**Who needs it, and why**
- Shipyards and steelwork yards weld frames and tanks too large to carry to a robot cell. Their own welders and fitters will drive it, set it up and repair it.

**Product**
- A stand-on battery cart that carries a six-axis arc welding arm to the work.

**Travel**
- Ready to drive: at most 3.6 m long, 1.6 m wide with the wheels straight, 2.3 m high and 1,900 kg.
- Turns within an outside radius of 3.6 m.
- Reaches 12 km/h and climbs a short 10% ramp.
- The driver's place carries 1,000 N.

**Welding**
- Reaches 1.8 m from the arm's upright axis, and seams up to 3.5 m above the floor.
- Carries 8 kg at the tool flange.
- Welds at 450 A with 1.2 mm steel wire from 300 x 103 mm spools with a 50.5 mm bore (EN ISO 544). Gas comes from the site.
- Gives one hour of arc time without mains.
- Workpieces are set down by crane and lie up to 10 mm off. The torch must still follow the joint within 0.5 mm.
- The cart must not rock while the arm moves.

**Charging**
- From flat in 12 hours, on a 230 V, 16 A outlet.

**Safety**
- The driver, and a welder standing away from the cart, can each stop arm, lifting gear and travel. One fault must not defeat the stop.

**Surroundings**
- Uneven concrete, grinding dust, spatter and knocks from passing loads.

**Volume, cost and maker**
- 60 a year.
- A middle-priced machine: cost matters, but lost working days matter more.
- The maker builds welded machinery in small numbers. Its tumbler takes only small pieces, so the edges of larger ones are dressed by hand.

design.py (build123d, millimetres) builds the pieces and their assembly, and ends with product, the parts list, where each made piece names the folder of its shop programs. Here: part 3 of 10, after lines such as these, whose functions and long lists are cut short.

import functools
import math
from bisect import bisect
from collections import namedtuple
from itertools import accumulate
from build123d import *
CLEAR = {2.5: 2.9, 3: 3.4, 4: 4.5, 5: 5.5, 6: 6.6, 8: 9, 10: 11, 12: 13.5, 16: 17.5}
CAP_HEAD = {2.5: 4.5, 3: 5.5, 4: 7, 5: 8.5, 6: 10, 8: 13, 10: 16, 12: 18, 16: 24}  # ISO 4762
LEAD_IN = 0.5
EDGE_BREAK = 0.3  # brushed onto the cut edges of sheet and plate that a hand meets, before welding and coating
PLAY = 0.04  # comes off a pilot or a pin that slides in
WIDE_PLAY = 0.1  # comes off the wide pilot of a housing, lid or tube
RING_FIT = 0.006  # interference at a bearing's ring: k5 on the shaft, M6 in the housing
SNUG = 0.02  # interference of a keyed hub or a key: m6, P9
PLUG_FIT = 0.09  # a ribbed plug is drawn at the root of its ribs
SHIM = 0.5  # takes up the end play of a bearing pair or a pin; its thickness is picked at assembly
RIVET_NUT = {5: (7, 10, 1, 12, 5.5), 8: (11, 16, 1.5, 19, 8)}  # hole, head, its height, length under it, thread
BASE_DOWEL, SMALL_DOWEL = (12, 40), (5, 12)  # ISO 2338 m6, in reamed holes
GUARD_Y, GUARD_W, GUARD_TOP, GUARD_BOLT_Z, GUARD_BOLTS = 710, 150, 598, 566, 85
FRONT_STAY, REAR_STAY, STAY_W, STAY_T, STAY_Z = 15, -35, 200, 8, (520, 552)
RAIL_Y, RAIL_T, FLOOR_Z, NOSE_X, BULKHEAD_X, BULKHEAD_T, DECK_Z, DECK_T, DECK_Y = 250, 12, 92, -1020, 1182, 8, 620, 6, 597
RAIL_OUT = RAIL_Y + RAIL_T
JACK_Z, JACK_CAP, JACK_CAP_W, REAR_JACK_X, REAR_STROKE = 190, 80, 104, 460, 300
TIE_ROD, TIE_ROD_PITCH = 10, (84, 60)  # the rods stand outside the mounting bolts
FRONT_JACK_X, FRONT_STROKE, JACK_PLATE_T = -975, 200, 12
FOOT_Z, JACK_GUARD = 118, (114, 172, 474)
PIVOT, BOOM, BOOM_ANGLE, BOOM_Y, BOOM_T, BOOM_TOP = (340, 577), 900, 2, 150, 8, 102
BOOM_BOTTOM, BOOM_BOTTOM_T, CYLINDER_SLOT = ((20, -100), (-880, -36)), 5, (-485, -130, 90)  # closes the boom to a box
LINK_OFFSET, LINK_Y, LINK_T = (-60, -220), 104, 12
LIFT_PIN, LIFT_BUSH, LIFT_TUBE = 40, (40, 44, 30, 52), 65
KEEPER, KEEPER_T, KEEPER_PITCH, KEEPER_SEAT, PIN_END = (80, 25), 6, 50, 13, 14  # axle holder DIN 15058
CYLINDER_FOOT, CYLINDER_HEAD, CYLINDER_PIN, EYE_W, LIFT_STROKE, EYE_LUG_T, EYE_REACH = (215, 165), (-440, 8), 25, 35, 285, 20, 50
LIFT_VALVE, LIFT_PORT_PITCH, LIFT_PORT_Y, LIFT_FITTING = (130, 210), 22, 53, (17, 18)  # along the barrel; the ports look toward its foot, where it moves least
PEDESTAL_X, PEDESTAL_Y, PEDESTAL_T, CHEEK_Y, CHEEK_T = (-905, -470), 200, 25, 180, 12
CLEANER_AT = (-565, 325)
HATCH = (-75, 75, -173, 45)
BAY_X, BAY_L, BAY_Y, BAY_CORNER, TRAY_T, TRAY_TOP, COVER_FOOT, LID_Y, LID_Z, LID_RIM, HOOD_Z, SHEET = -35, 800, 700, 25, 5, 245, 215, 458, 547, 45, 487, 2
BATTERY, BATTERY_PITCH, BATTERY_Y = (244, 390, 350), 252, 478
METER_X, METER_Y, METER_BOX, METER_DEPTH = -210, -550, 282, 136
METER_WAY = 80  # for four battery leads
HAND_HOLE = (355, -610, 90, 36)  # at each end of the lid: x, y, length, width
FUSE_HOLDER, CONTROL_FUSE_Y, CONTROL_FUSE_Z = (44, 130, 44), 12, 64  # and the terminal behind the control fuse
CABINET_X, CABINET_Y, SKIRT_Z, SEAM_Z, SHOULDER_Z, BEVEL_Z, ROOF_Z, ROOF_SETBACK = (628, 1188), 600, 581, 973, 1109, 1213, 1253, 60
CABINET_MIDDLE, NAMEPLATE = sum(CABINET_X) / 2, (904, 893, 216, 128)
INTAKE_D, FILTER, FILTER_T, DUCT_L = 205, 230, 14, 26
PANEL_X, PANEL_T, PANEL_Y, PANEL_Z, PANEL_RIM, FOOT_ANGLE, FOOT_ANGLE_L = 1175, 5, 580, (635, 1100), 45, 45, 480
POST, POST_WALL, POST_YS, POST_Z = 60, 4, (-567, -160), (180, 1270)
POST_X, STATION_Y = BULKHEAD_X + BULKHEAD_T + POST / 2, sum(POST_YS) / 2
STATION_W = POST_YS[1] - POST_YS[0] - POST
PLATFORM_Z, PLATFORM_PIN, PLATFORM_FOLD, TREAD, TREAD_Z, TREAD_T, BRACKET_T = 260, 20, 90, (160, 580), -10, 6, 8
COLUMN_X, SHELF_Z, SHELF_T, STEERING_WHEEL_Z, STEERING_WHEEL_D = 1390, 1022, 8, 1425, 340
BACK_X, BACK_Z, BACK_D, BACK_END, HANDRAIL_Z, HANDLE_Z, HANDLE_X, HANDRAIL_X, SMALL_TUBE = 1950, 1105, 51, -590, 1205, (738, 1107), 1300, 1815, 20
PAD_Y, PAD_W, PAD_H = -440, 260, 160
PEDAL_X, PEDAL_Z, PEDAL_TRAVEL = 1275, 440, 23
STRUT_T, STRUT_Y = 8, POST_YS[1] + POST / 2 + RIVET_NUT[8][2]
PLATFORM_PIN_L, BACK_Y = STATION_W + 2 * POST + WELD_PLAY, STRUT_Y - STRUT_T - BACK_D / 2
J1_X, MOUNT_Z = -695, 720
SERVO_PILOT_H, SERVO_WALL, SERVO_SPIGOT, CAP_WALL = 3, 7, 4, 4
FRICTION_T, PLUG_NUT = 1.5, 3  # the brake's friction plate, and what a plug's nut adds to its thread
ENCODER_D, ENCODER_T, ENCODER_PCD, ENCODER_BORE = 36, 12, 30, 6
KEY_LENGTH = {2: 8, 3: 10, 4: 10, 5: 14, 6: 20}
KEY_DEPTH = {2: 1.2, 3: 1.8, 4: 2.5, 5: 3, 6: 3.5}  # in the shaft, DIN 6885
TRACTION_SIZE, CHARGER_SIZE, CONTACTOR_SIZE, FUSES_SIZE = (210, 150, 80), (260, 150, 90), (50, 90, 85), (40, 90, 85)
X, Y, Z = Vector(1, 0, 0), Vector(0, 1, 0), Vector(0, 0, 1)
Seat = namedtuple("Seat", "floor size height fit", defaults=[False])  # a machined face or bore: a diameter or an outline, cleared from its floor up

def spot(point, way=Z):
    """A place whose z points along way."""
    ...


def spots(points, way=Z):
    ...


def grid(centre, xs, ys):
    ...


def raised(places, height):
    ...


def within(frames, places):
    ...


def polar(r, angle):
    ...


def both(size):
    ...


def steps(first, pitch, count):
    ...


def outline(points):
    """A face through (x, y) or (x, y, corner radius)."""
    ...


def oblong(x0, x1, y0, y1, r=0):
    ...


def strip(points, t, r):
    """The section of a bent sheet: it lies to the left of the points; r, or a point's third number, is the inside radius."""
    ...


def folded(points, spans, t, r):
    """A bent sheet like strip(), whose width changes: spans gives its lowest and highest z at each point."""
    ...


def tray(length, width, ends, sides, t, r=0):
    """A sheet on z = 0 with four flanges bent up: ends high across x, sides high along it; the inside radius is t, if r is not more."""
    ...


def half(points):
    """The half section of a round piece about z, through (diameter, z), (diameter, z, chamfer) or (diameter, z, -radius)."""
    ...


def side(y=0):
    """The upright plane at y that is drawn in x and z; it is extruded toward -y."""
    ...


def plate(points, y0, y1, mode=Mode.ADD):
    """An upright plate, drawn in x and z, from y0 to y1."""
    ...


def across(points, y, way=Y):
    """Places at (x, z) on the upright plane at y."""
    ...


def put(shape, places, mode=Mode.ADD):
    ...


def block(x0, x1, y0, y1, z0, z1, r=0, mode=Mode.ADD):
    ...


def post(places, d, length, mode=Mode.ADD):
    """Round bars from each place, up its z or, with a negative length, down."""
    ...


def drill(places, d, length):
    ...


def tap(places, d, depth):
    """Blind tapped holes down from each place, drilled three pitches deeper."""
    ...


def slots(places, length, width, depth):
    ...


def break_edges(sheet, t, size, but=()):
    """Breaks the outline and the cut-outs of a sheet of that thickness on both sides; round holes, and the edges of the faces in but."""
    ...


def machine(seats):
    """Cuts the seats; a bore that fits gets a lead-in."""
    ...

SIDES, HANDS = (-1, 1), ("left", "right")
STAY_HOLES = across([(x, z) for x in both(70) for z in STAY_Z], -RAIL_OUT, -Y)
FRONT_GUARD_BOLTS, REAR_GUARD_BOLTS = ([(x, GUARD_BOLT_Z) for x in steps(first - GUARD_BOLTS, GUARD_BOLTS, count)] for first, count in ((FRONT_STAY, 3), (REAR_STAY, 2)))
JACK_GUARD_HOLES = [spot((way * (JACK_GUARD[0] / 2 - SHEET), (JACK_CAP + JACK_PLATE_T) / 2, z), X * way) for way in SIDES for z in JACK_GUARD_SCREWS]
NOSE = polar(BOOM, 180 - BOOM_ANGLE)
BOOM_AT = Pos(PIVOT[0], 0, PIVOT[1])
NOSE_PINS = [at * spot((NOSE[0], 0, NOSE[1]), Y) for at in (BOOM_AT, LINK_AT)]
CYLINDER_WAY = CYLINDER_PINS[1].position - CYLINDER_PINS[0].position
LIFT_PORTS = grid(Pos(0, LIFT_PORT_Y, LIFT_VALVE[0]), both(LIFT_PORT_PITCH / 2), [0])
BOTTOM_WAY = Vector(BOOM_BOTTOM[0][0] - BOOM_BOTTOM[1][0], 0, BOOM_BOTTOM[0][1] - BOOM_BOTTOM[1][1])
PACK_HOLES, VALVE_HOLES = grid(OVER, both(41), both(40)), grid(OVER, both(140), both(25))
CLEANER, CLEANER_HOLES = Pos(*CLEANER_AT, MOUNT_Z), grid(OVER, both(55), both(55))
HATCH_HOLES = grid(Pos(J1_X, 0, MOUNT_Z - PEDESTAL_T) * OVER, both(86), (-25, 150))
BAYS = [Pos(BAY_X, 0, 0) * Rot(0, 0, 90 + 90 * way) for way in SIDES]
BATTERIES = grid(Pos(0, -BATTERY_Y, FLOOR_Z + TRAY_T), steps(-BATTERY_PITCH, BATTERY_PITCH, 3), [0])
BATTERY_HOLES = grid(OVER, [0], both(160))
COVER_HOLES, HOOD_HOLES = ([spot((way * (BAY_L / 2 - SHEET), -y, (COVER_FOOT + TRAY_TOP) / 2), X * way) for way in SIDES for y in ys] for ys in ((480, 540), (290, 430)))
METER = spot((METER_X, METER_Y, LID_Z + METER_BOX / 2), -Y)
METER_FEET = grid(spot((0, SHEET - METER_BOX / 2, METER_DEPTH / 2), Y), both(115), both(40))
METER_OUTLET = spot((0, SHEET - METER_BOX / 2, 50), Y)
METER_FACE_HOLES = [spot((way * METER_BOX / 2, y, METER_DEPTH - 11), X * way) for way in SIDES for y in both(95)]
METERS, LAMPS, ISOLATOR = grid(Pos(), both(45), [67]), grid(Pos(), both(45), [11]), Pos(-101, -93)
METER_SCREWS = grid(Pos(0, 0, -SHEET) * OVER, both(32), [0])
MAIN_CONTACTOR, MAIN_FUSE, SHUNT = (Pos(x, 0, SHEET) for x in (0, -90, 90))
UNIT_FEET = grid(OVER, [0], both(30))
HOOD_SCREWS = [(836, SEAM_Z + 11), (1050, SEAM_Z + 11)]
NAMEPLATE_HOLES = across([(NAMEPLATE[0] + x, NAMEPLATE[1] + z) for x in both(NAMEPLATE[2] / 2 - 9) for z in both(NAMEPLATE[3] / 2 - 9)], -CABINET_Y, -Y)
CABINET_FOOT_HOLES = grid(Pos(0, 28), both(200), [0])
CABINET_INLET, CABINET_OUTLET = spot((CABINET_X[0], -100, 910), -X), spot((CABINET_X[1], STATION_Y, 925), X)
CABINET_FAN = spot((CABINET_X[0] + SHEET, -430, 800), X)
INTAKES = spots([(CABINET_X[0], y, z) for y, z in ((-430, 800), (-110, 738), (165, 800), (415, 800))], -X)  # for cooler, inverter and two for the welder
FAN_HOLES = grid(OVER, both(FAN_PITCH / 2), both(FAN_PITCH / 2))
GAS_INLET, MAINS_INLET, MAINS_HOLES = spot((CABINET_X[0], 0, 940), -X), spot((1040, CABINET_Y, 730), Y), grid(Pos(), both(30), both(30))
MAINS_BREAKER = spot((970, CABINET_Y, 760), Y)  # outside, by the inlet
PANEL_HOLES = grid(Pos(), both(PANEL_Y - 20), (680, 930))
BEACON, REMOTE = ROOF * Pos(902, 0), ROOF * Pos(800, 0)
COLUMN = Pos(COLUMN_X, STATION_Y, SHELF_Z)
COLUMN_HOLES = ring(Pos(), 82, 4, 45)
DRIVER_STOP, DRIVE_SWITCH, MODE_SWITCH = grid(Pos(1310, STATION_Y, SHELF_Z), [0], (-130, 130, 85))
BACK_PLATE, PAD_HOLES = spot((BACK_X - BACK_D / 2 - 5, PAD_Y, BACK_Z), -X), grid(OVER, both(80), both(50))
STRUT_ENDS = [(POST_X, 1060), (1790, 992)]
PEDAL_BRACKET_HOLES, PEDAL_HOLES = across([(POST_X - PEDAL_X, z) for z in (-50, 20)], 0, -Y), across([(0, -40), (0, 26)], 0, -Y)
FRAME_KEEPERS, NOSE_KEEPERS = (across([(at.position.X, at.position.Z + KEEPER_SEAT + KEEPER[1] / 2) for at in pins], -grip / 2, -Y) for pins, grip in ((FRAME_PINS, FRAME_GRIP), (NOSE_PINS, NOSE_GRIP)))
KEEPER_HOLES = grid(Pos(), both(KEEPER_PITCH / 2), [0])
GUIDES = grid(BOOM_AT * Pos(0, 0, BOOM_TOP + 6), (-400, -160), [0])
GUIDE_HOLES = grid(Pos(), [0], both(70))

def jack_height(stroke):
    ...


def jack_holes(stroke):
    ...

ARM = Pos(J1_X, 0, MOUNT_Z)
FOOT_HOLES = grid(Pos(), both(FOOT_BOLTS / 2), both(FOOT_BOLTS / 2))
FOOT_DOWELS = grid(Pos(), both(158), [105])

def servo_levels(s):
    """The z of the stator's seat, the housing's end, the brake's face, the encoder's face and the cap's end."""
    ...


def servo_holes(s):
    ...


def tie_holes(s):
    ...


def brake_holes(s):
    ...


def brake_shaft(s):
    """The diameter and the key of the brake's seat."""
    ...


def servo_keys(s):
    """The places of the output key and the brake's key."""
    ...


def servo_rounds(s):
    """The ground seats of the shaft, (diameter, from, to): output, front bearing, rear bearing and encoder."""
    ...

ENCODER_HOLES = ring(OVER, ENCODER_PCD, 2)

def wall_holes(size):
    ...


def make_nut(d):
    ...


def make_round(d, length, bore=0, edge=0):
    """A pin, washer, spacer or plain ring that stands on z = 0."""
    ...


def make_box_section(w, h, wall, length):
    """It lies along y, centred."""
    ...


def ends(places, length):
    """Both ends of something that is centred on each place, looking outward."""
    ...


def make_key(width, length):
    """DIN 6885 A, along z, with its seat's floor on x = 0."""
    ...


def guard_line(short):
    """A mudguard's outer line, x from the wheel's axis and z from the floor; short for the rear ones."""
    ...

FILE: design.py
def make_guard_band(short, edge=EDGE_BREAK):
    with BuildPart() as band:
        extrude(side() * strip(guard_line(short)[::-1], SHEET, SHEET), (GUARD_W - SHEET) / 2, both=True)
        break_edges(band, SHEET, edge)
    return band.part


def make_guard_lip(short, edge=EDGE_BREAK):
    tip, knee, bend, heel = guard_line(short)
    with BuildPart() as lip:
        plate([tip, (-238, 402) if short else (-276, 362), (-128, 537, 20), (285, 539, 240), (285, 170), heel, (*bend[:2], bend[2] + SHEET), (*knee[:2], knee[2] + SHEET)], *both(SHEET / 2))
        drill(across(REAR_GUARD_BOLTS if short else FRONT_GUARD_BOLTS, SHEET / 2), CLEAR[8], -SHEET)
        break_edges(lip, SHEET, edge)
    return lip.part


def make_guard_stay():
    top, out = GUARD_TOP - SHEET - 2, GUARD_Y - SHEET
    with BuildPart() as stay:
        extrude(Plane.YZ * strip([(-RAIL_OUT, 502), (-RAIL_OUT, top), (-out, top), (-out, 542)], STAY_T, 1.5 * STAY_T), STAY_W / 2, both=True)
        drill(STAY_HOLES, CLEAR[8], STAY_T)
        drill(across([(x, GUARD_BOLT_Z) for x in steps(-GUARD_BOLTS, GUARD_BOLTS, 3)], -out), 8, STAY_T)
    return stay.part


# ---- Jacks and hydraulics


def make_jack_barrel(stroke):
    high, rods = jack_height(stroke), grid(Pos(), *(both(pitch / 2) for pitch in TIE_ROD_PITCH))
    with BuildPart() as barrel:
        for z in (0, high - 40):
            block(*both(JACK_CAP_W / 2), *both(JACK_CAP / 2), z, z + 40, 5)
        post([Pos()], 60, high)
        post(rods, TIE_ROD, high + 10)
        put(make_nut(TIE_ROD), raised(rods, high))
        drill([Pos(0, 0, 40)], 50, high - 80)
        drill([Pos()], 32.1, 40)
        drill(jack_holes(stroke), 10, -16)
    return barrel.part


def make_jack_rod(stroke):
    top, end = jack_height(stroke) - 40, FOOT_Z - JACK_Z + 32
    with BuildPart() as rod:
        revolve(half([(0, top), (49.9, top), (49.9, top - 28), (32, top - 28), (32, end, 1), (10, end), (10, end + 22), (0, end + 22)]), Axis.Z)
    return rod.part


def make_jack_foot():
    with BuildPart() as foot:
        revolve(half([(18, 0), (68, 0, 2), (68, 14, 3), (30, 17), (30, 32, 1), (CLEAR[10], 32), (CLEAR[10], 12), (18, 12)]), Axis.Z)
    return foot.part


def make_jack_guard(edge=EDGE_BREAK):
    w, (low, high), face, back = JACK_GUARD[0] / 2, (z - JACK_Z for z in JACK_GUARD[1:]), -JACK_CAP / 2 - 8, JACK_CAP / 2 + JACK_PLATE_T + 3
    with BuildPart() as guard:
        extrude(Plane.XY.offset(low) * strip([(-w, back), (-w, face), (w, face), (w, back)], SHEET, SHEET), high - low)
        slots(across([(0, z) for z in steps(high - 22, -33, 7)], face, -Y), 78, 13, SHEET)
        slots([spot((0, face, low), -Y) * Rot(0, 0, 90)], 120, 16, SHEET)
        drill(JACK_GUARD_HOLES, CLEAR[5], SHEET)
        break_edges(guard, SHEET, edge)
    return guard.part


def make_lift_barrel():
    gland = 105 + LIFT_STROKE
    with BuildPart() as barrel:
        post(spots([(0, -EYE_W / 2, 0)], Y), 56, EYE_W)
        block(-18, 18, *both(EYE_W / 2), 0, 45)
        put(make_round(75, gland + 10, 0, 4), [Pos(0, 0, 42)])
        block(-22, 22, 30, 68, *LIFT_VALVE, 3)  # load-holding valve
        post(LIFT_PORTS, LIFT_FITTING[0], -LIFT_FITTING[1])
        drill([Pos(0, 0, 60)], 63, gland - 60)
        drill([Pos(0, 0, gland)], 35.1, 60)
        drill(spots([(0, -EYE_W / 2, 0)], Y), CYLINDER_PIN, EYE_W)
    return barrel.part


def make_lift_rod():
    eye = CYLINDER_WAY.length
    with BuildPart() as rod:
        revolve(half([(0, 60), (62.9, 60), (62.9, 105), (35, 105), (35, eye - 18, 1), (0, eye - 18)]), Axis.Z)
        post(spots([(0, -EYE_W / 2, eye)], Y), 56, EYE_W)
        drill(spots([(0, -EYE_W / 2, eye)], Y), CYLINDER_PIN, EYE_W)
    return rod.part


def make_power_pack():
    with BuildPart() as pack:
        block(-55, 55, -65, 65, 0, 170, 5)  # pump and manifold
        put(make_round(190, 180, 0, 14), [spot((-55, 0, 105), -X)])  # tank
        put(make_round(128, 175, 0, 6), [spot((55, 0, 105), X)])  # motor
        post([spot((-185, -60, 150), -Y)], 30, 67)
        post([Pos(-185, -112, 150)], 30, 235)  # the filler's neck rises between boom and rail, open from above
        put(make_round(36, 22, 0, 2), [Pos(-185, -112, 385)])
        block(90, 130, -22, 22, 160, 200, 4)  # start relay
        post(grid(Pos(150, 0, 160), [0], both(20)), 10, 25)  # terminals
        drill(PACK_HOLES, 10, -24)
    return pack.part


def make_valve_block():
    with BuildPart() as valves:
        block(-160, 160, -40, 40, 0, 70, 3)
        for x in steps(-130, 52, 6):
            block(x - 22, x + 22, -35, 35, 70, 115, 3)
            post(spots([(x, -85, 93)], Y), 38, 170)  # coils
        drill(VALVE_HOLES, 8, -16)
    return valves.part


# ---- Lift
# The pin holes of rails and pedestal cheeks are bored in line after welding; each tube is one piece, so its two bush seats stay in line.


def make_boom_side(edge=EDGE_BREAK):
    tip = NOSE[0] - 70
    with BuildPart() as cheek:
        plate([(tip, BOOM_TOP, 68), (tip, NOSE[1] - 66, 56), (CYLINDER_HEAD[0], -108, 400), (95, -108, 90), (95, BOOM_TOP, 70)], *both(BOOM_T / 2))
        drill(across([(0, 0), NOSE], BOOM_T / 2), LIFT_TUBE + 0.4, -BOOM_T)
        drill(across([CYLINDER_HEAD], BOOM_T / 2), 76, -BOOM_T)
        break_edges(cheek, BOOM_T, edge)
    return cheek.part


def make_boom_top(edge=EDGE_BREAK):
    with BuildPart() as top:
        block(NOSE[0] + 10, 20, *both(BOOM_Y + BOOM_T - 3), BOOM_TOP, BOOM_TOP + 6, 4)
        drill(within([BOOM_AT.inverse() * at for at in GUIDES], GUIDE_HOLES), 6, -6)
        break_edges(top, 6, edge)
    return top.part


def make_boom_bottom():
    """From its rear edge; the lift cylinder swings in the slot."""
    front, rear, width = CYLINDER_SLOT
    with BuildPart() as bottom:
        block(-BOTTOM_WAY.length, 0, *both(BOOM_Y), 0, BOOM_BOTTOM_T)
        block(front - BOOM_BOTTOM[0][0], rear - BOOM_BOTTOM[0][0], *both(width / 2), 0, BOOM_BOTTOM_T, 25, Mode.SUBTRACT)
    return bottom.part


def make_cable_guide():
    with BuildPart() as guide:
        extrude(Plane.YZ * strip([(-85, 0), (-52, 0), (-52, 70), (52, 70), (52, 0), (85, 0)], SHEET, SHEET), 15, both=True)
        drill(GUIDE_HOLES, CLEAR[6], SHEET)
    return guide.part


def make_pivot_tube(length):
    top = [(LIFT_BUSH[1] - 2, length / 2 - LIFT_BUSH[2]), (LIFT_BUSH[1], length / 2 - LIFT_BUSH[2]), (LIFT_BUSH[1], length / 2, LEAD_IN), (LIFT_TUBE, length / 2, 1)]
    with BuildPart() as tube:
        revolve(half(top + [(p[0], -p[1], *p[2:]) for p in top[::-1]]), Axis.Z)
    return tube.part


def keeper_slot(grip):
    return Seat(spot((0, -KEEPER_SEAT + 0.1, -grip / 2), -Y), oblong(*both(LIFT_PIN / 2 + 4), -KEEPER_T - 0.2, 0), LIFT_PIN / 2 - KEEPER_SEAT + 1)


def make_lift_pin(grip):
    low, high = -grip / 2 - PIN_END, grip / 2 + 4
    with BuildPart() as pin:
        revolve(half([(0, low), (LIFT_PIN - PLAY, low, 1), (LIFT_PIN - PLAY, high, 2), (0, high)]), Axis.Z)
        machine([keeper_slot(grip)])
    return pin.part


def make_keeper():
    with BuildPart() as keeper:
        block(*both(KEEPER[0] / 2), *both(KEEPER[1] / 2), 0, KEEPER_T)
        drill(KEEPER_HOLES, CLEAR[10], KEEPER_T)
    return keeper.part


def make_link_bar():
    with BuildPart() as bar:
        with BuildSketch(Plane.XZ):
            with Locations((0, 0), NOSE):
                Circle(LIFT_TUBE / 2 + 15)
            with Locations((NOSE[0] / 2, NOSE[1] / 2)):
                Rectangle(BOOM, 60, rotation=-BOOM_ANGLE)
        extrude(amount=LINK_T / 2, both=True)
        drill(across([(0, 0), NOSE], LINK_T / 2), LIFT_TUBE + 0.4, -LINK_T)
    return bar.part


def make_pedestal_plate(edge=EDGE_BREAK):
    (x0, x1), shelf = PEDESTAL_X, CLEANER_AT[1] + 80
    with BuildPart() as top:
        extrude(Plane.XY.offset(MOUNT_Z) * outline([(x0, -PEDESTAL_Y, 8), (x1, -PEDESTAL_Y, 8), (x1, shelf, 15), (CLEANER_AT[0] - 85, shelf, 15), (CLEANER_AT[0] - 85, PEDESTAL_Y, 20), (x0, PEDESTAL_Y, 8)]), -PEDESTAL_T)
        drill(within(ARM, FOOT_HOLES), 16, -PEDESTAL_T)
        drill(within(ARM, FOOT_DOWELS), BASE_DOWEL[0], -PEDESTAL_T)
        drill(within(CLEANER, CLEANER_HOLES), CLEAR[8], PEDESTAL_T)
        extrude(ARM * outline(oblong(*HATCH, 10)), -PEDESTAL_T, mode=Mode.SUBTRACT)
        tap(HATCH_HOLES, 5, 9)
        break_edges(top, PEDESTAL_T, edge)
    return top.part


def make_hatch_cover():
    x0, x1, y0, y1 = HATCH
    with BuildPart() as cover:
        block(J1_X + x0 - 22, J1_X + x1 + 22, y0 - 5, y1 + 10, MOUNT_Z - PEDESTAL_T - SHEET, MOUNT_Z - PEDESTAL_T, 8)
        drill(HATCH_HOLES, CLEAR[5], SHEET)
    return cover.part


def make_work_clamp():
    """A switched magnet that takes the welding current back from the workpiece; it rides on the boom."""
    with BuildPart() as clamp:
        block(-35, 35, -28, 28, 0, 42, 8)
        post([spot((-35, -18, 14), -X) * Pos(4, 0)], 22, 30)  # cable socket
        put(make_round(30, 16, 0, 3), [Pos(0, 0, 42)])  # switch knob
    return clamp.part


def make_pedestal_cheek():
    (x0, x1), top = PEDESTAL_X, MOUNT_Z - PEDESTAL_T
    vents = [(-806 + 30 * row + 32 * k, 664 - 35 * row) for row, count in enumerate((5, 5, 5, 4)) for k in range(count)]
    with BuildPart() as cheek:
        plate([(x0, top), (x0, 574, 10), (-746, 574, 10), (-690, 332, 45), (-564, 332, 45), (-564, 500, 40), (x1 - 10, 560, 30), (x1 - 10, top)], *both(CHEEK_T / 2))
        drill(across([(at.position.X, at.position.Z) for at in NOSE_PINS], CHEEK_T / 2), LIFT_PIN, -CHEEK_T)
        drill(across([(at.position.X, at.position.Z) for at in within(NOSE_KEEPERS, KEEPER_HOLES)], CHEEK_T / 2), 10, -CHEEK_T)
        drill(across(vents, CHEEK_T / 2), 16, -CHEEK_T)
        drill(across([(-878, 666)], CHEEK_T / 2), 24, -CHEEK_T)  # for a lashing hook
    return cheek.part


def make_pedestal_web():
    with BuildPart() as web:
        block(0, CHEEK_T, *both(CHEEK_Y), -110, 0)
    return web.part


def make_torch_cleaner():
    with BuildPart() as station:
        block(-72, 72, -72, 72, 0, 14, 8)
        block(-62, 34, -60, 60, 14, 235, 10)
        block(-66, 66, -50, 50, 235, 268, 5)  # nozzle vice
        block(34, 80, -40, 40, 90, 170, 4)  # wire cutter
        post([Pos(62, 0, 170)], 34, 125)  # oil sprayer
        drill([Pos(-14, 0, 268)], 27, -60)
        drill(CLEANER_HOLES, 8, -14)
    return station.part


# ---- Battery bays


def bay_line(inset, back):
    """Round the three outer sides of a bay, so far inside its cover."""
    x, y = BAY_L / 2 - inset, inset - BAY_Y
    return [(-x, -back), (-x, y), (x, y), (x, -back)]


def make_tray_floor(edge=EDGE_BREAK):
    a, b, c, d = bay_line(SHEET, RAIL_OUT)
    with BuildPart() as floor:
        extrude(Plane.XY.offset(FLOOR_Z) * outline([a, (*b, BAY_CORNER - SHEET), (*c, BAY_CORNER - SHEET), d]), TRAY_T)
        drill(within(BATTERIES, BATTERY_HOLES), CLEAR[8], TRAY_T)
        break_edges(floor, TRAY_T, edge)
    return floor.part


def make_tray_wall():
    with BuildPart() as wall:
        extrude(Plane.XY.offset(FLOOR_Z + TRAY_T) * strip(bay_line(SHEET, RAIL_OUT), TRAY_T, BAY_CORNER - SHEET - TRAY_T), TRAY_TOP - FLOOR_Z - TRAY_T)
        drill(COVER_HOLES + HOOD_HOLES, 5, -TRAY_T)
    return wall.part


def make_bay_cover(edge=EDGE_BREAK):
    vents = [(140 * column, 277 + 52 * row) for column in range(-2, 3) for row in (range(1, 4) if abs(column) == 2 else range(5))]
    with BuildPart() as cover:
        extrude(Plane.XY.offset(COVER_FOOT) * strip(bay_line(0, LID_Y), SHEET, BAY_CORNER - SHEET), LID_Z - SHEET - COVER_FOOT)
        slots(across(vents, -BAY_Y, -Y), 98, 12, SHEET)
        slots(across([(356, 442)], -BAY_Y, -Y), 36, 20, SHEET)  # finger hole
        drill(COVER_HOLES, CLEAR[5], SHEET)
        break_edges(cover, SHEET, edge)
    return cover.part


def make_lid_rim(edge=EDGE_BREAK):
    with BuildPart() as rim:
        extrude(Plane.XY.offset(LID_Z - LID_RIM) * strip(bay_line(-SHEET, LID_Y), SHEET, BAY_CORNER), LID_RIM - SHEET)
        break_edges(rim, SHEET, edge)
    return rim.part


def make_bay_lid(meter_box, edge=EDGE_BREAK):
    a, b, c, d = bay_line(-SHEET, LID_Y - 10)
    with BuildPart() as lid:
        extrude(Plane.YZ * strip([(2 * SHEET - LID_Y, HOOD_Z + 1), (2 * SHEET - LID_Y, LID_Z), (b[1], LID_Z)], SHEET, SHEET), c[0], both=True)
        extrude(outline([a, (*b, BAY_CORNER + SHEET), (*c, BAY_CORNER + SHEET), d]), LID_Z, mode=Mode.INTERSECT)
        slots([Pos(x, HAND_HOLE[1], LID_Z) * Rot(0, 0, 90) for x in both(HAND_HOLE[0])], *HAND_HOLE[2:], SHEET)
        if meter_box:
            drill(within(BAYS[0].inverse() * METER, METER_FEET), CLEAR[6], -2 * SHEET)
            drill([BAYS[0].inverse() * METER * METER_OUTLET], METER_WAY, -2 * SHEET)
        break_edges(lid, SHEET, edge)
    return lid.part


def make_bay_hood():
    x = BAY_L / 2
    with BuildPart() as hood:
        extrude(side(-RAIL_OUT - 1) * strip([(x, COVER_FOOT), (x, HOOD_Z), (-x, HOOD_Z), (-x, COVER_FOOT)], SHEET, SHEET), LID_Y - RAIL_OUT - 2)
        drill(HOOD_HOLES, CLEAR[5], SHEET)
    return hood.part


def make_battery():
    w, length, high = BATTERY
    with BuildPart() as battery:
        block(*both(w / 2), *both(length / 2), 0, high - 20, 10)
        block(*both(w / 2 - 6), *both(length / 2 - 6), high - 20, high, 8)
        block(*both(w / 2), 90, length / 2, high - 20, high, mode=Mode.SUBTRACT)
        post(grid(Pos(0, 150, high - 20), both(45), [0]), 18, 14)  # terminals
        slots(grid(Pos(0, 0, high), [0], (-150, 50)), 130, 28, 14)  # grips
        drill(BATTERY_HOLES, 8, -14)
    return battery.part


def make_meter_case():
    with BuildPart() as case:
        tray(METER_BOX, METER_BOX, METER_DEPTH - SHEET, METER_DEPTH, SHEET)
        drill(METER_FEET, CLEAR[6], -SHEET)
        drill([METER_OUTLET], METER_WAY, -SHEET)
        drill(METER_FACE_HOLES, 3.8, -SHEET)
        drill(within([MAIN_CONTACTOR, MAIN_FUSE, SHUNT], UNIT_FEET), CLEAR[5], SHEET)
    return case.part


def make_meter_panel():
    """Its face lies on z = 0."""
    w = METER_BOX / 2 + SHEET
    with BuildPart() as panel:
        extrude(side() * strip([(w, -24), (w, 0), (-w, 0), (-w, -24)], SHEET, SHEET), METER_BOX / 2, both=True)
        for at in METERS:
            put(Solid.extrude(outline(oblong(-27, 27, -17, 17, 2)), (0, 0, -SHEET)), [at], Mode.SUBTRACT)
        drill(within(METERS, METER_SCREWS), CLEAR[3], -SHEET)
        drill(LAMPS + [ISOLATOR], 22.3, -SHEET)
        slots(grid(Pos(), both(45), steps(-20, -18, 6)), 52, 4, SHEET)
        drill(within(Pos(0, 0, -METER_DEPTH - SHEET), METER_FACE_HOLES), CLEAR[5], SHEET)
    return panel.part


def make_meter():
    with BuildPart() as meter:
        block(-37, 37, -23, 23, 0, 9, 2)
        block(-26.5, 26.5, -16.5, 16.5, -38, 0, 2)
        block(-30, 30, -16, 16, 7, 9, mode=Mode.SUBTRACT)
        post(grid(Pos(0, 0, -38), both(15), [0]), 5, -10)  # terminals
        drill(raised(METER_SCREWS, -SHEET), 3, -7)
    return meter.part


def make_meter_dial():
    with BuildPart() as dial:
        block(-30, 30, -16, 16, 7, 8.5)
        for angle in steps(-36, 9, 9):
            put(Solid.make_box(0.6, 5, 0.3), [Pos(0, -24, 8.2) * Rot(0, 0, angle) * Pos(-0.3, 30)], Mode.SUBTRACT)
    return dial.part


def make_panel_device(head_d, head_h, length):
    """A lamp, switch or button for a 22 mm hole; the panel's face lies on z = 0."""
    with BuildPart() as device:
        revolve(half([(0, head_h), (head_d, head_h, -0.3 * min(head_d, head_h)), (head_d, 0.45 * head_h), (29, 0.4 * head_h), (29, 0), (22, 0), (22, -18), (20, -18), (20, -length), (0, -length)]), Axis.Z)
    return device.part


def make_switchgear(width, length, high):
    """A contactor, fuse holder or shunt that stands on z = 0, with a stud at each end."""
    with BuildPart() as unit:
        block(*both(width / 2), *both(length / 2), 0, 14, 4)
        block(*both(width / 2 - 3), *both(length / 2 - 24), 14, high, 6)
        post(grid(Pos(0, 0, 14), [0], both(length / 2 - 11)), 10, 22)
        drill(UNIT_FEET, 5, -10)
    return unit.part


def make_fuse_holder():
    """The control fuse sits in a carrier on the cover; it is fed from the batteries' stud, and has a terminal of its own."""
    high = FUSE_HOLDER[2]
    with BuildPart() as holder:
        add(make_switchgear(*FUSE_HOLDER))
        block(-9, 9, -38, CONTROL_FUSE_Y + 8, high, CONTROL_FUSE_Z - 8, 3)
        post([Pos(0, CONTROL_FUSE_Y, CONTROL_FUSE_Z)], 8, -8)
    return holder.part


# ---- Cabinet


def make_cabinet_side(nameplate, edge=EDGE_BREAK):
    x0, x1 = CABINET_X
    with BuildPart() as wall:
        plate([(x0, DECK_Z), (890, DECK_Z, 200), (x1 - 20, SKIRT_Z, 20), (x1, SKIRT_Z), (x1, SEAM_Z), (x0, SEAM_Z)], *both(SHEET / 2))
        if nameplate:
            drill(within(Pos(0, CABINET_Y - SHEET / 2), NAMEPLATE_HOLES), CLEAR[4], -SHEET)
        else:  # the charger's inlet
            inlet = Pos(0, SHEET / 2 - CABINET_Y) * MAINS_INLET
            drill([inlet], 46, -SHEET)
            drill(within(inlet, MAINS_HOLES), CLEAR[4], -SHEET)
            breaker = Pos(0, SHEET / 2 - CABINET_Y) * MAINS_BREAKER
            drill([breaker], 30, -SHEET)
            drill(within(breaker, wall_holes(FUSES_SIZE)), CLEAR[5], -SHEET)
        break_edges(wall, SHEET, edge)
    return wall.part


def make_cabinet_front():
    with BuildPart() as wall:
        block(CABINET_X[0], CABINET_X[0] + SHEET, *both(CABINET_Y - SHEET), DECK_Z, SEAM_Z)
        drill([CABINET_INLET], 100, -SHEET)
        drill([GAS_INLET], 22.3, -SHEET)
        drill(INTAKES, INTAKE_D, -SHEET)
        drill(within(CABINET_FAN, FAN_HOLES), CLEAR[5], SHEET)
        drill(within(INTAKES[1:], FAN_HOLES), 3.8, SHEET)
    return wall.part


def make_filter(duct):
    """A grille with a dust mat, which is left out; its duct reaches through the wall up to the unit that it feeds"""
    with BuildPart() as grille:
        block(*both(FILTER / 2), *both(FILTER / 2), 0, FILTER_T, 8)
        for y in steps(-91, 14, 14):  # too narrow for a finger
            slots([Pos(0, y, FILTER_T)], 2 * round(math.sqrt((INTAKE_D / 2 - 4) ** 2 - y ** 2)), 11, FILTER_T)
        if duct:
            put(make_round(INTAKE_D - 1, duct, INTAKE_D - 5), [Pos(0, 0, -duct)])
        drill(FAN_HOLES, CLEAR[5], -2)
        drill(raised(FAN_HOLES, -2), 11, -FILTER_T)
    return grille.part


def make_cabinet_rear():
    with BuildPart() as wall:
        block(CABINET_X[1] - SHEET, CABINET_X[1], *both(CABINET_Y - SHEET), DECK_Z, SEAM_Z)
        drill([CABINET_OUTLET], 60, -SHEET)
    return wall.part


def make_cabinet_foot():
    with BuildPart() as angle:
        extrude(Plane.YZ * outline([(0, 0), (FOOT_ANGLE, 0), (FOOT_ANGLE, 5), (5, 5), (5, FOOT_ANGLE), (0, FOOT_ANGLE)]), FOOT_ANGLE_L / 2, both=True)
        drill(CABINET_FOOT_HOLES, CLEAR[6], 5)
    return angle.part


def make_cabinet_bar():
    with BuildPart() as bar:
        plate(oblong(CABINET_X[0] + 30, CABINET_X[1] - 30, SEAM_Z - 18, SEAM_Z + 22, 5), -2.5, 2.5)
        drill(across(HOOD_SCREWS, 2.5), 5, -5)
    return bar.part


def make_panel_bar():
    with BuildPart() as bar:
        block(0, 6, -15, 15, PANEL_Z[0], SEAM_Z - 10)
        drill(spots([(0, 0, at.position.Y) for at in PANEL_HOLES[:2]], X), 5, 6)
    return bar.part


def hood_ends(z):
    """The hood's front and rear x at that height."""
    setback = ROOF_SETBACK * max(z - SHOULDER_Z, 0) / (ROOF_Z - SHOULDER_Z)
    return CABINET_X[0] + setback, CABINET_X[1] - setback


def make_hood(edge=EDGE_BREAK):
    line = [(CABINET_Y, SEAM_Z), (CABINET_Y, SHOULDER_Z), (CABINET_Y, BEVEL_Z), (CABINET_Y - ROOF_Z + BEVEL_Z, ROOF_Z)]
    line += [(-y, z) for y, z in line[::-1]]
    vents = [(CABINET_MIDDLE + 68 * column, 1194 - 30 * row) for column in range(-3, 4) for row in range(3 if column in (1, 2) else 6)]
    with BuildPart() as hood:
        add(Plane.YZ * folded(line, [hood_ends(z) for _, z in line], SHEET, SHEET))
        for way in SIDES:
            slots(across(vents, way * CABINET_Y, Y * way), 48, 9, SHEET)
            drill(across(HOOD_SCREWS, way * CABINET_Y, Y * way), CLEAR[5], -SHEET)
        plate([(960, SEAM_Z - 5), (1052, SEAM_Z - 5), (1052, SEAM_Z), (1030, SEAM_Z, 18), (1030, 1056), (1036, 1104, 26), (978, 1104, 26), (982, 1056), (982, SEAM_Z, 18), (960, SEAM_Z)],
              -CABINET_Y, SHEET - CABINET_Y, Mode.SUBTRACT)  # for filling the cooler; it opens into the seam
        drill([BEACON], 22.3, -SHEET)
        break_edges(hood, SHEET, edge, but=hood.faces().filter_by_position(Axis.Z, BEVEL_Z - SHEET, ROOF_Z - 1))  # the bevels' ends and the roof's inner edges lie in weld seams
    return hood.part


def make_hood_end(edge=EDGE_BREAK):
    """The front one, from the cabinet's middle."""
    heights = (SEAM_Z, SHOULDER_Z, BEVEL_Z - 2, ROOF_Z - SHEET - 0.5)
    with BuildPart() as end:
        add(Plane.XZ * folded([(hood_ends(z)[0] - CABINET_MIDDLE, z) for z in heights[::-1]], [both(CABINET_Y - SHEET - max(z - BEVEL_Z + 2, 0)) for z in heights[::-1]], SHEET, SHEET))
        slots(spots([(CABINET_X[0] - CABINET_MIDDLE, y, z) for y in steps(-480, 120, 9) for z in steps(SEAM_Z + 28, 20, 5)], -X), 98, 9, SHEET)  # the warm air's way out
        break_edges(end, SHEET, edge)
    return end.part


def make_nameplate():
    x, z, w, h = NAMEPLATE
    with BuildPart() as sign:
        plate(oblong(x - w / 2, x + w / 2, z - h / 2, z + h / 2, 4), -CABINET_Y - SHEET, -CABINET_Y)
        drill(NAMEPLATE_HOLES, CLEAR[4], SHEET)
    return sign.part


def make_mains_inlet():
    with BuildPart() as inlet:
        block(-37.5, 37.5, -37.5, 37.5, 0, 6, 6)
        put(make_round(54, 44, 0, 3), [Pos()])
        post([Pos()], 44, -26)
        drill(MAINS_HOLES, CLEAR[4], 6)
    return inlet.part


def make_earth_stud():
    with BuildPart() as stud:
        revolve(half([(0, 0), (14, 0), (14, 5), (6, 5), (6, 15, 0.6), (0, 15)]), Axis.Z)
    return stud.part


def make_beacon():
    with BuildPart() as lamp:
        revolve(half([(0, 126), (74, 122, -22), (82, 26), (88, 26), (88, 0), (22, 0), (22, -16), (0, -16)]), Axis.Z)
    return lamp.part


def make_remote():
    with BuildPart() as remote:
        plate(oblong(-40, 40, 0, 192, 10), -24, 24)
        post(across([(x, z) for x in both(17) for z in steps(24, 24, 5)], -24, -Y), 15, 2)
        post(across([(12, 160)], -24, -Y), 28, 12)
        drill([Pos()], 30.1, 5)
    return remote.part

# ---- Driver's station


def make_post(near):
    with BuildPart() as column:
        put(make_box_section(POST, POST, POST_WALL, POST_Z[1] - POST_Z[0]), [Pos(0, 0, sum(POST_Z) / 2) * Rot(90, 0, 0)])
        drill(across([(0, PLATFORM_Z)], POST / 2), PLATFORM_PIN, -POST)
        if near:
            drill(spots([(POST / 2, 0, z) for z in HANDLE_Z], X), SMALL_TUBE + 0.5, -POST_WALL)
            drill(within(Pos(PEDAL_X - POST_X, -POST / 2, PEDAL_Z), PEDAL_BRACKET_HOLES), RIVET_NUT[8][0], -POST_WALL)
        else:
            drill(across([(0, STRUT_ENDS[0][1])], POST / 2), RIVET_NUT[8][0], -POST_WALL)
    return column.part


def make_post_plug():
    with BuildPart() as plug:
        block(*both(POST / 2), *both(POST / 2), 0, 5, 2 * POST_WALL)
        block(*both((POST + PLUG_FIT) / 2 - POST_WALL), *both((POST + PLUG_FIT) / 2 - POST_WALL), -14, 0, POST_WALL)
        block(*both(POST / 2 - 7), *both(POST / 2 - 7), -14, 2, 2, Mode.SUBTRACT)
    return plug.part


def make_shelf(edge=EDGE_BREAK):
    x, w = POST_X - POST / 2 + 2 * POST_WALL - COLUMN_X, STATION_W / 2
    with BuildPart() as shelf:
        extrude(outline([(x, -w), (-50, -w, 20), (56, -60, 25), (56, 60, 25), (-50, w, 20), (x, w)]), -SHELF_T)
        drill([Pos()], 46, -SHELF_T)
        drill(COLUMN_HOLES, CLEAR[10], -SHELF_T)
        drill(within(COLUMN.inverse(), [DRIVER_STOP, DRIVE_SWITCH, MODE_SWITCH]), 22.3, -SHELF_T)
        break_edges(shelf, SHELF_T, edge)
    return shelf.part


def make_steering_unit():
    """Its face lies on z = 0."""
    with BuildPart() as body:
        block(-42, 42, -42, 42, -100, 0, 10)
        put(make_round(80, 62, 0, 4), [Pos(0, 0, -160)])
        post(spots([(-42, y, z) for y in both(21) for z in (-32, -74)], -X), 24, 12)  # ports
        drill([Pos(0, 0, -1.8)], 30.1, -58.2)
        drill([Pos()], 24, -1.8)
        drill(COLUMN_HOLES, 10, -18)
    return body.part


def make_steering_spool():
    with BuildPart() as spool:
        post([Pos(0, 0, -59.9)], 30, 58)
        block(-7, 7, -7, 7, -22, 0, mode=Mode.SUBTRACT)
    return spool.part


def make_column_tube():
    top = STEERING_WHEEL_Z - SHELF_Z - 75
    with BuildPart() as tube:
        revolve(half([(22.1, 0), (106, 0), (106, 6), (45, 6), (45, top, 1), (22.1, top), (22.1, top - 25), (39, top - 25), (39, 25), (22.1, 25)]), Axis.Z)
        drill(COLUMN_HOLES, CLEAR[10], 6)
    return tube.part


def make_column_shaft():
    seat = STEERING_WHEEL_Z - SHELF_Z - 60
    with BuildPart() as shaft:
        post([Pos()], 22, seat)
        post([Pos(0, 0, 25.1)], 30, 5)
        post([Pos(0, 0, seat - 45.1)], 30, 5)
        block(-6.95, 6.95, -6.95, 6.95, -SHELF_T - 20, seat + 21)
        post([Pos(0, 0, seat)], 12, 38)
    return shaft.part


def make_steering_wheel():
    """The rim's middle lies on z = 0."""
    with BuildPart() as wheel:
        Torus(STEERING_WHEEL_D / 2 - 13, 13)
        revolve(half([(26, -60), (26, -74), (56, -74, 3), (100, -30, -10), (96, -16, -4), (40, -16), (40, -38), (0, -38), (0, -60)]), Axis.Z)
        for turn in steps(0, 120, 3):
            extrude(Plane.XZ.rotated((0, 0, turn)) * outline([(34, -50), (155, -9), (155, 4), (34, -26)]), 15, both=True)
        block(-7, 7, -7, 7, -60, -38, mode=Mode.SUBTRACT)
    return wheel.part


def make_back_elbow():
    with BuildPart() as elbow:
        with BuildSketch(Plane.XZ):
            Circle(BACK_D / 2)
            Circle(BACK_D / 2 - 2.5, mode=Mode.SUBTRACT)
        revolve(axis=Axis((0, 0, -BACK_D), X), revolution_arc=90)
    return elbow.part


def make_back_plate():
    with BuildPart() as board:
        block(*both(PAD_W / 2 - 20), *both(PAD_H / 2 - 15), -5, 0, 15)
        drill(PAD_HOLES, CLEAR[6], 5)
    return board.part


def make_back_pad():
    with BuildPart() as cushion:
        block(*both(PAD_W / 2), *both(PAD_H / 2), 0, 42, 30)
        fillet(cushion.faces().sort_by(Axis.Z)[-1].edges(), 18)
        drill(PAD_HOLES, 6, -12)
    return cushion.part


def make_strut_lug():
    x, z = STRUT_ENDS[1]
    with BuildPart() as lug:
        plate([(x - 44, BACK_Z + 8, 4), (x - 14, z - 18, 12), (x + 14, z - 18, 12), (x + 44, BACK_Z + 8, 4)], STRUT_Y - STRUT_T, STRUT_Y)
        drill(across([(x, z)], STRUT_Y), 8, -STRUT_T)
    return lug.part


def make_strut(edge=EDGE_BREAK):
    length = math.dist(*STRUT_ENDS)
    with BuildPart() as strut:
        plate(oblong(-12, length + 12, -12, 12, 12), 0, STRUT_T)
        drill(across([(0, 0), (length, 0)], 0), CLEAR[8], STRUT_T)
        break_edges(strut, STRUT_T, edge)
    return strut.part


def make_platform_bracket(edge=EDGE_BREAK):
    top = TREAD_Z - TREAD_T
    with BuildPart() as bracket:
        plate([(-POST / 2, -72), (-POST / 2, -52), (-24, -40), (-24, 26, 22), (30, 26, 20), (62, top, 10), (TREAD[1] - 15, top), (TREAD[1] - 15, top - 30, 15), (10, -72)], *both(BRACKET_T / 2))
        drill(across([(0, 0)], BRACKET_T / 2), PLATFORM_PIN, -BRACKET_T)
        break_edges(bracket, BRACKET_T, edge)
    return bracket.part


def make_tread(edge=EDGE_BREAK):
    with BuildPart() as tread:
        block(*TREAD, *both(STATION_W / 2 - 0.5), TREAD_Z - TREAD_T, TREAD_Z, 12)
        break_edges(tread, TREAD_T, edge)
    return tread.part


def make_pot_magnet():
    with BuildPart() as magnet:
        add(make_round(32, POST / 2 - TREAD_Z, 0, 0.5))
        drill([Pos()], 8, 12)
    return magnet.part


def make_platform_pin():
    length = PLATFORM_PIN_L
    with BuildPart() as pin:
        post([Pos(0, 0, -length / 2)], PLATFORM_PIN - PLAY, length)
        tap(ends([Pos()], length), 8, 16)
    return pin.part


def make_pin_cap():
    with BuildPart() as cap:
        revolve(half([(CLEAR[8], 0), (78, 0), (78, 8, 2), (52, 8), (48, 16, 1), (16, 16), (16, 8), (CLEAR[8], 8)]), Axis.Z)
    return cap.part


def make_pedal_bracket():
    with BuildPart() as bracket:
        plate([(-84, -70, 4), (22, -70, 6), (22, 4, 20), (8, 42, 6), (-70, 42, 6), (-84, 0, 20)], -5, 0)
        drill(PEDAL_BRACKET_HOLES, CLEAR[8], 5)
        drill(PEDAL_HOLES, CLEAR[6], 5)
        drill(across([(-36, -15)], 0, -Y), 17, 5)
    return bracket.part


def make_pedal_housing():
    with BuildPart() as housing:
        plate(oblong(-20, 22, -52, 40, 6), 0, 56)
        plate([(-16, -16), (22, -24), (22, 10), (16, 16), (-16, 16)], 16, 40, Mode.SUBTRACT)
        post(across([(0, 0)], 0), 10, 56)
        drill(PEDAL_HOLES, 6, -12)
    return housing.part


def make_pedal():
    with BuildPart() as pedal:
        post(across([(0, 0)], 16.2), 24, 23.6)
        plate([(0, -8), (60, -18), (60, -8), (22, 10), (0, 10)], 16.2, 39.8)
        plate([(50, -20, 3), (122, -18, 4), (122, -6, 4), (50, -6, 3)], 0, 56)
        drill(across([(0, 0)], 0), 10.1, 56)
    return pedal.part


# ---- Servo motors


def make_servo_housing(s):
    stator, end = servo_levels(s)[:2]
    wall, pilot = -SERVO_WALL - s.front[2], s.pilot - (PLAY if s.pilot < 60 else WIDE_PLAY)
    with BuildPart() as housing:
        revolve(half([(s.seal[1], SERVO_PILOT_H, LEAD_IN), (pilot, SERVO_PILOT_H, LEAD_IN), (pilot, 0), (s.flange, 0), (s.flange, -s.flange_t), (s.body - 0.6, -s.flange_t),
                      (s.body - 0.6, end), (s.stator + 0.05, end, LEAD_IN), (s.stator + 0.05, stator), (s.stator - 3, stator), (s.stator - 3, wall), (s.front[1] - RING_FIT, wall, LEAD_IN),
                      (s.front[1] - RING_FIT, -SERVO_WALL), (s.seal[1] - 3, -SERVO_WALL), (s.seal[1] - 3, SERVO_PILOT_H - s.seal[2]), (s.seal[1], SERVO_PILOT_H - s.seal[2])]), Axis.Z)
        block(*both(s.body / 2), *both(s.body / 2), end, SERVO_PILOT_H, mode=Mode.INTERSECT)
        drill(servo_holes(s), CLEAR[s.screw], s.flange_t)
        tap(within(Pos(0, 0, end), tie_holes(s)), s.tie, 3 * s.tie + 2)
    return housing.part


def make_servo_shield(s):
    """Its rear face, which carries the brake's steel friction plate, lies on z = 0."""
    thick = s.rear[2] - 1
    with BuildPart() as shield:
        revolve(half([(s.rear[1] - 5, 0), (s.body - 0.6, 0, LEAD_IN), (s.body - 0.6, thick), (s.stator, thick), (s.stator, thick + SERVO_SPIGOT, LEAD_IN),
                      (s.rear[1] - RING_FIT, thick + SERVO_SPIGOT, LEAD_IN), (s.rear[1] - RING_FIT, 3 - SHIM), (s.rear[1] - 5, 3 - SHIM)]), Axis.Z)
        drill(tie_holes(s), CLEAR[s.tie], -thick)
        drill(brake_holes(s), s.tie, -thick - SERVO_SPIGOT)
        drill([Pos(*polar((s.brake + s.lead_way) / 2, 45))], s.tie + 1.5, thick + SERVO_SPIGOT)  # for the stator's leads
    return shield.part


def make_servo_cap(s):
    """Its mouth lies on z = 0."""
    brake, _, end = servo_levels(s)[2:]
    bore, outside, length = s.brake + 2 * s.lead_way, s.tie_pcd - CAP_HEAD[s.tie] - 1, brake - end
    with BuildPart() as cap:
        revolve(half([(bore, 0, LEAD_IN), (s.body - 0.6, 0), (s.body - 0.6, -CAP_WALL, LEAD_IN), (outside, -CAP_WALL), (outside, -length, 1.5),
                      (s.socket, -length), (s.socket, CAP_WALL - length), (bore, CAP_WALL - length)]), Axis.Z)
        drill(tie_holes(s), CLEAR[s.tie], CAP_WALL)
    return cap.part


def make_servo_shaft(s):
    stator, (seat, width), collar = servo_levels(s)[0], brake_shaft(s), s.front[0] + 4
    (out, neck, tip), (front, wall, _), (rear, brake, shoulder), (stub, tail, encoder) = servo_rounds(s)
    rotor, rotor_end = s.front[0] + 5 - PLAY, stator - s.stack - 2
    with BuildPart() as shaft:
        revolve(half([(0, tip), (out, tip, LEAD_IN), (out, neck), (front, neck, 0.3), (front, wall), (collar, wall), (collar, wall - 2), (collar + 5, wall - 2), (collar + 5, stator),
                      (rotor, stator), (rotor, rotor_end, LEAD_IN), (s.rear[0] + 4, rotor_end), (s.rear[0] + 4, shoulder), (rear, shoulder),
                      (rear, brake, 0.3), (seat - PLAY, brake), (seat - PLAY, encoder, 0.3), (stub, encoder), (stub, tail, LEAD_IN), (0, tail)]), Axis.Z)
        for at, key in zip(servo_keys(s), (s.key, width)):
            put(make_key(key - SNUG, KEY_LENGTH[key]), [at], Mode.SUBTRACT)
    return shaft.part


def make_stator(s):
    """The stack's seated face lies on z = 0."""
    with BuildPart() as stator:
        with BuildSketch():
            Circle(s.stator / 2)
            Circle(s.air_gap / 2, mode=Mode.SUBTRACT)
            with PolarLocations(s.air_gap / 2, 12):
                Rectangle(0.26 * s.stator, 0.07 * s.stator, mode=Mode.SUBTRACT)
        extrude(amount=-s.stack)
    return stator.part


def make_windings(s):
    with BuildPart() as windings:
        for z in (0, -s.stack - s.windings):
            put(make_round(s.stator - 6, s.windings, s.air_gap + 0.08 * s.stator, 1.5), [Pos(0, 0, z)])
        with BuildSketch():
            with PolarLocations(s.air_gap / 2 + 0.09 * s.stator, 12):
                Rectangle(0.08 * s.stator, 0.07 * s.stator)
        extrude(amount=-s.stack)
    return windings.part


def make_magnet_rotor(s):
    with BuildPart() as rotor:
        with BuildSketch():
            Circle(s.air_gap / 2 - 0.6)
            Circle(s.front[0] / 2 + 2.5, mode=Mode.SUBTRACT)
            with PolarLocations(s.air_gap / 2, 10):
                Rectangle(4, 1, mode=Mode.SUBTRACT)
        extrude(amount=-s.stack)
    return rotor.part


def keyway(d, width, z0, z1):
    block(0, d / 2 - KEY_DEPTH[width] + width + 0.3, *both(width / 2), z0, z1, mode=Mode.SUBTRACT)


def make_brake_body(s):
    disc, hub = s.brake_pcd - CLEAR[s.tie] - 2, brake_shaft(s)[0] + 8
    with BuildPart() as body:
        put(make_round(s.brake, FRICTION_T, hub + 1), [Pos(0, 0, -FRICTION_T)])  # hardened steel friction plate, so that the disc does not rub on the shield
        revolve(half([(disc, -FRICTION_T), (s.brake, -FRICTION_T), (s.brake, -s.brake_t, 0.8), (hub + 1, -s.brake_t), (hub + 1, -FRICTION_T - 4.2), (disc, -FRICTION_T - 4.2)]), Axis.Z)
        drill(brake_holes(s), CLEAR[s.tie], s.brake_t)
        drill(raised(brake_holes(s), s.brake_t), CAP_HEAD[s.tie] + 0.6, -s.tie - 1)
        drill(raised(ENCODER_HOLES, s.brake_t), 2.5, -6)
    return body.part


def make_brake_disc(s):
    (d, width), disc = brake_shaft(s), s.brake_pcd - CLEAR[s.tie] - 3
    with BuildPart() as rotor:
        revolve(half([(d, -FRICTION_T - 0.2), (disc, -FRICTION_T - 0.2), (disc, -FRICTION_T - 4), (d + 8, -FRICTION_T - 4), (d + 8, -4 - KEY_LENGTH[width]), (d, -4 - KEY_LENGTH[width])]), Axis.Z)
        keyway(d, width, -s.brake_t, 0)
    return rotor.part


def make_encoder():
    with BuildPart() as body:
        revolve(half([(13, 0), (ENCODER_D, 0), (ENCODER_D, -ENCODER_T, 0.8), (0, -ENCODER_T), (0, 1 - ENCODER_T), (23, 1 - ENCODER_T), (23, -4), (13, -4)]), Axis.Z)
        drill(ENCODER_HOLES, CLEAR[2.5], ENCODER_T)
        drill(raised(ENCODER_HOLES, ENCODER_T), 5, -4)
    return body.part


def make_encoder_disc():
    with BuildPart() as disc:
        revolve(half([(ENCODER_BORE, 0), (12, 0), (12, -4.5), (22, -4.5), (22, -6), (12, -6), (12, -9), (ENCODER_BORE, -9)]), Axis.Z)
    return disc.part
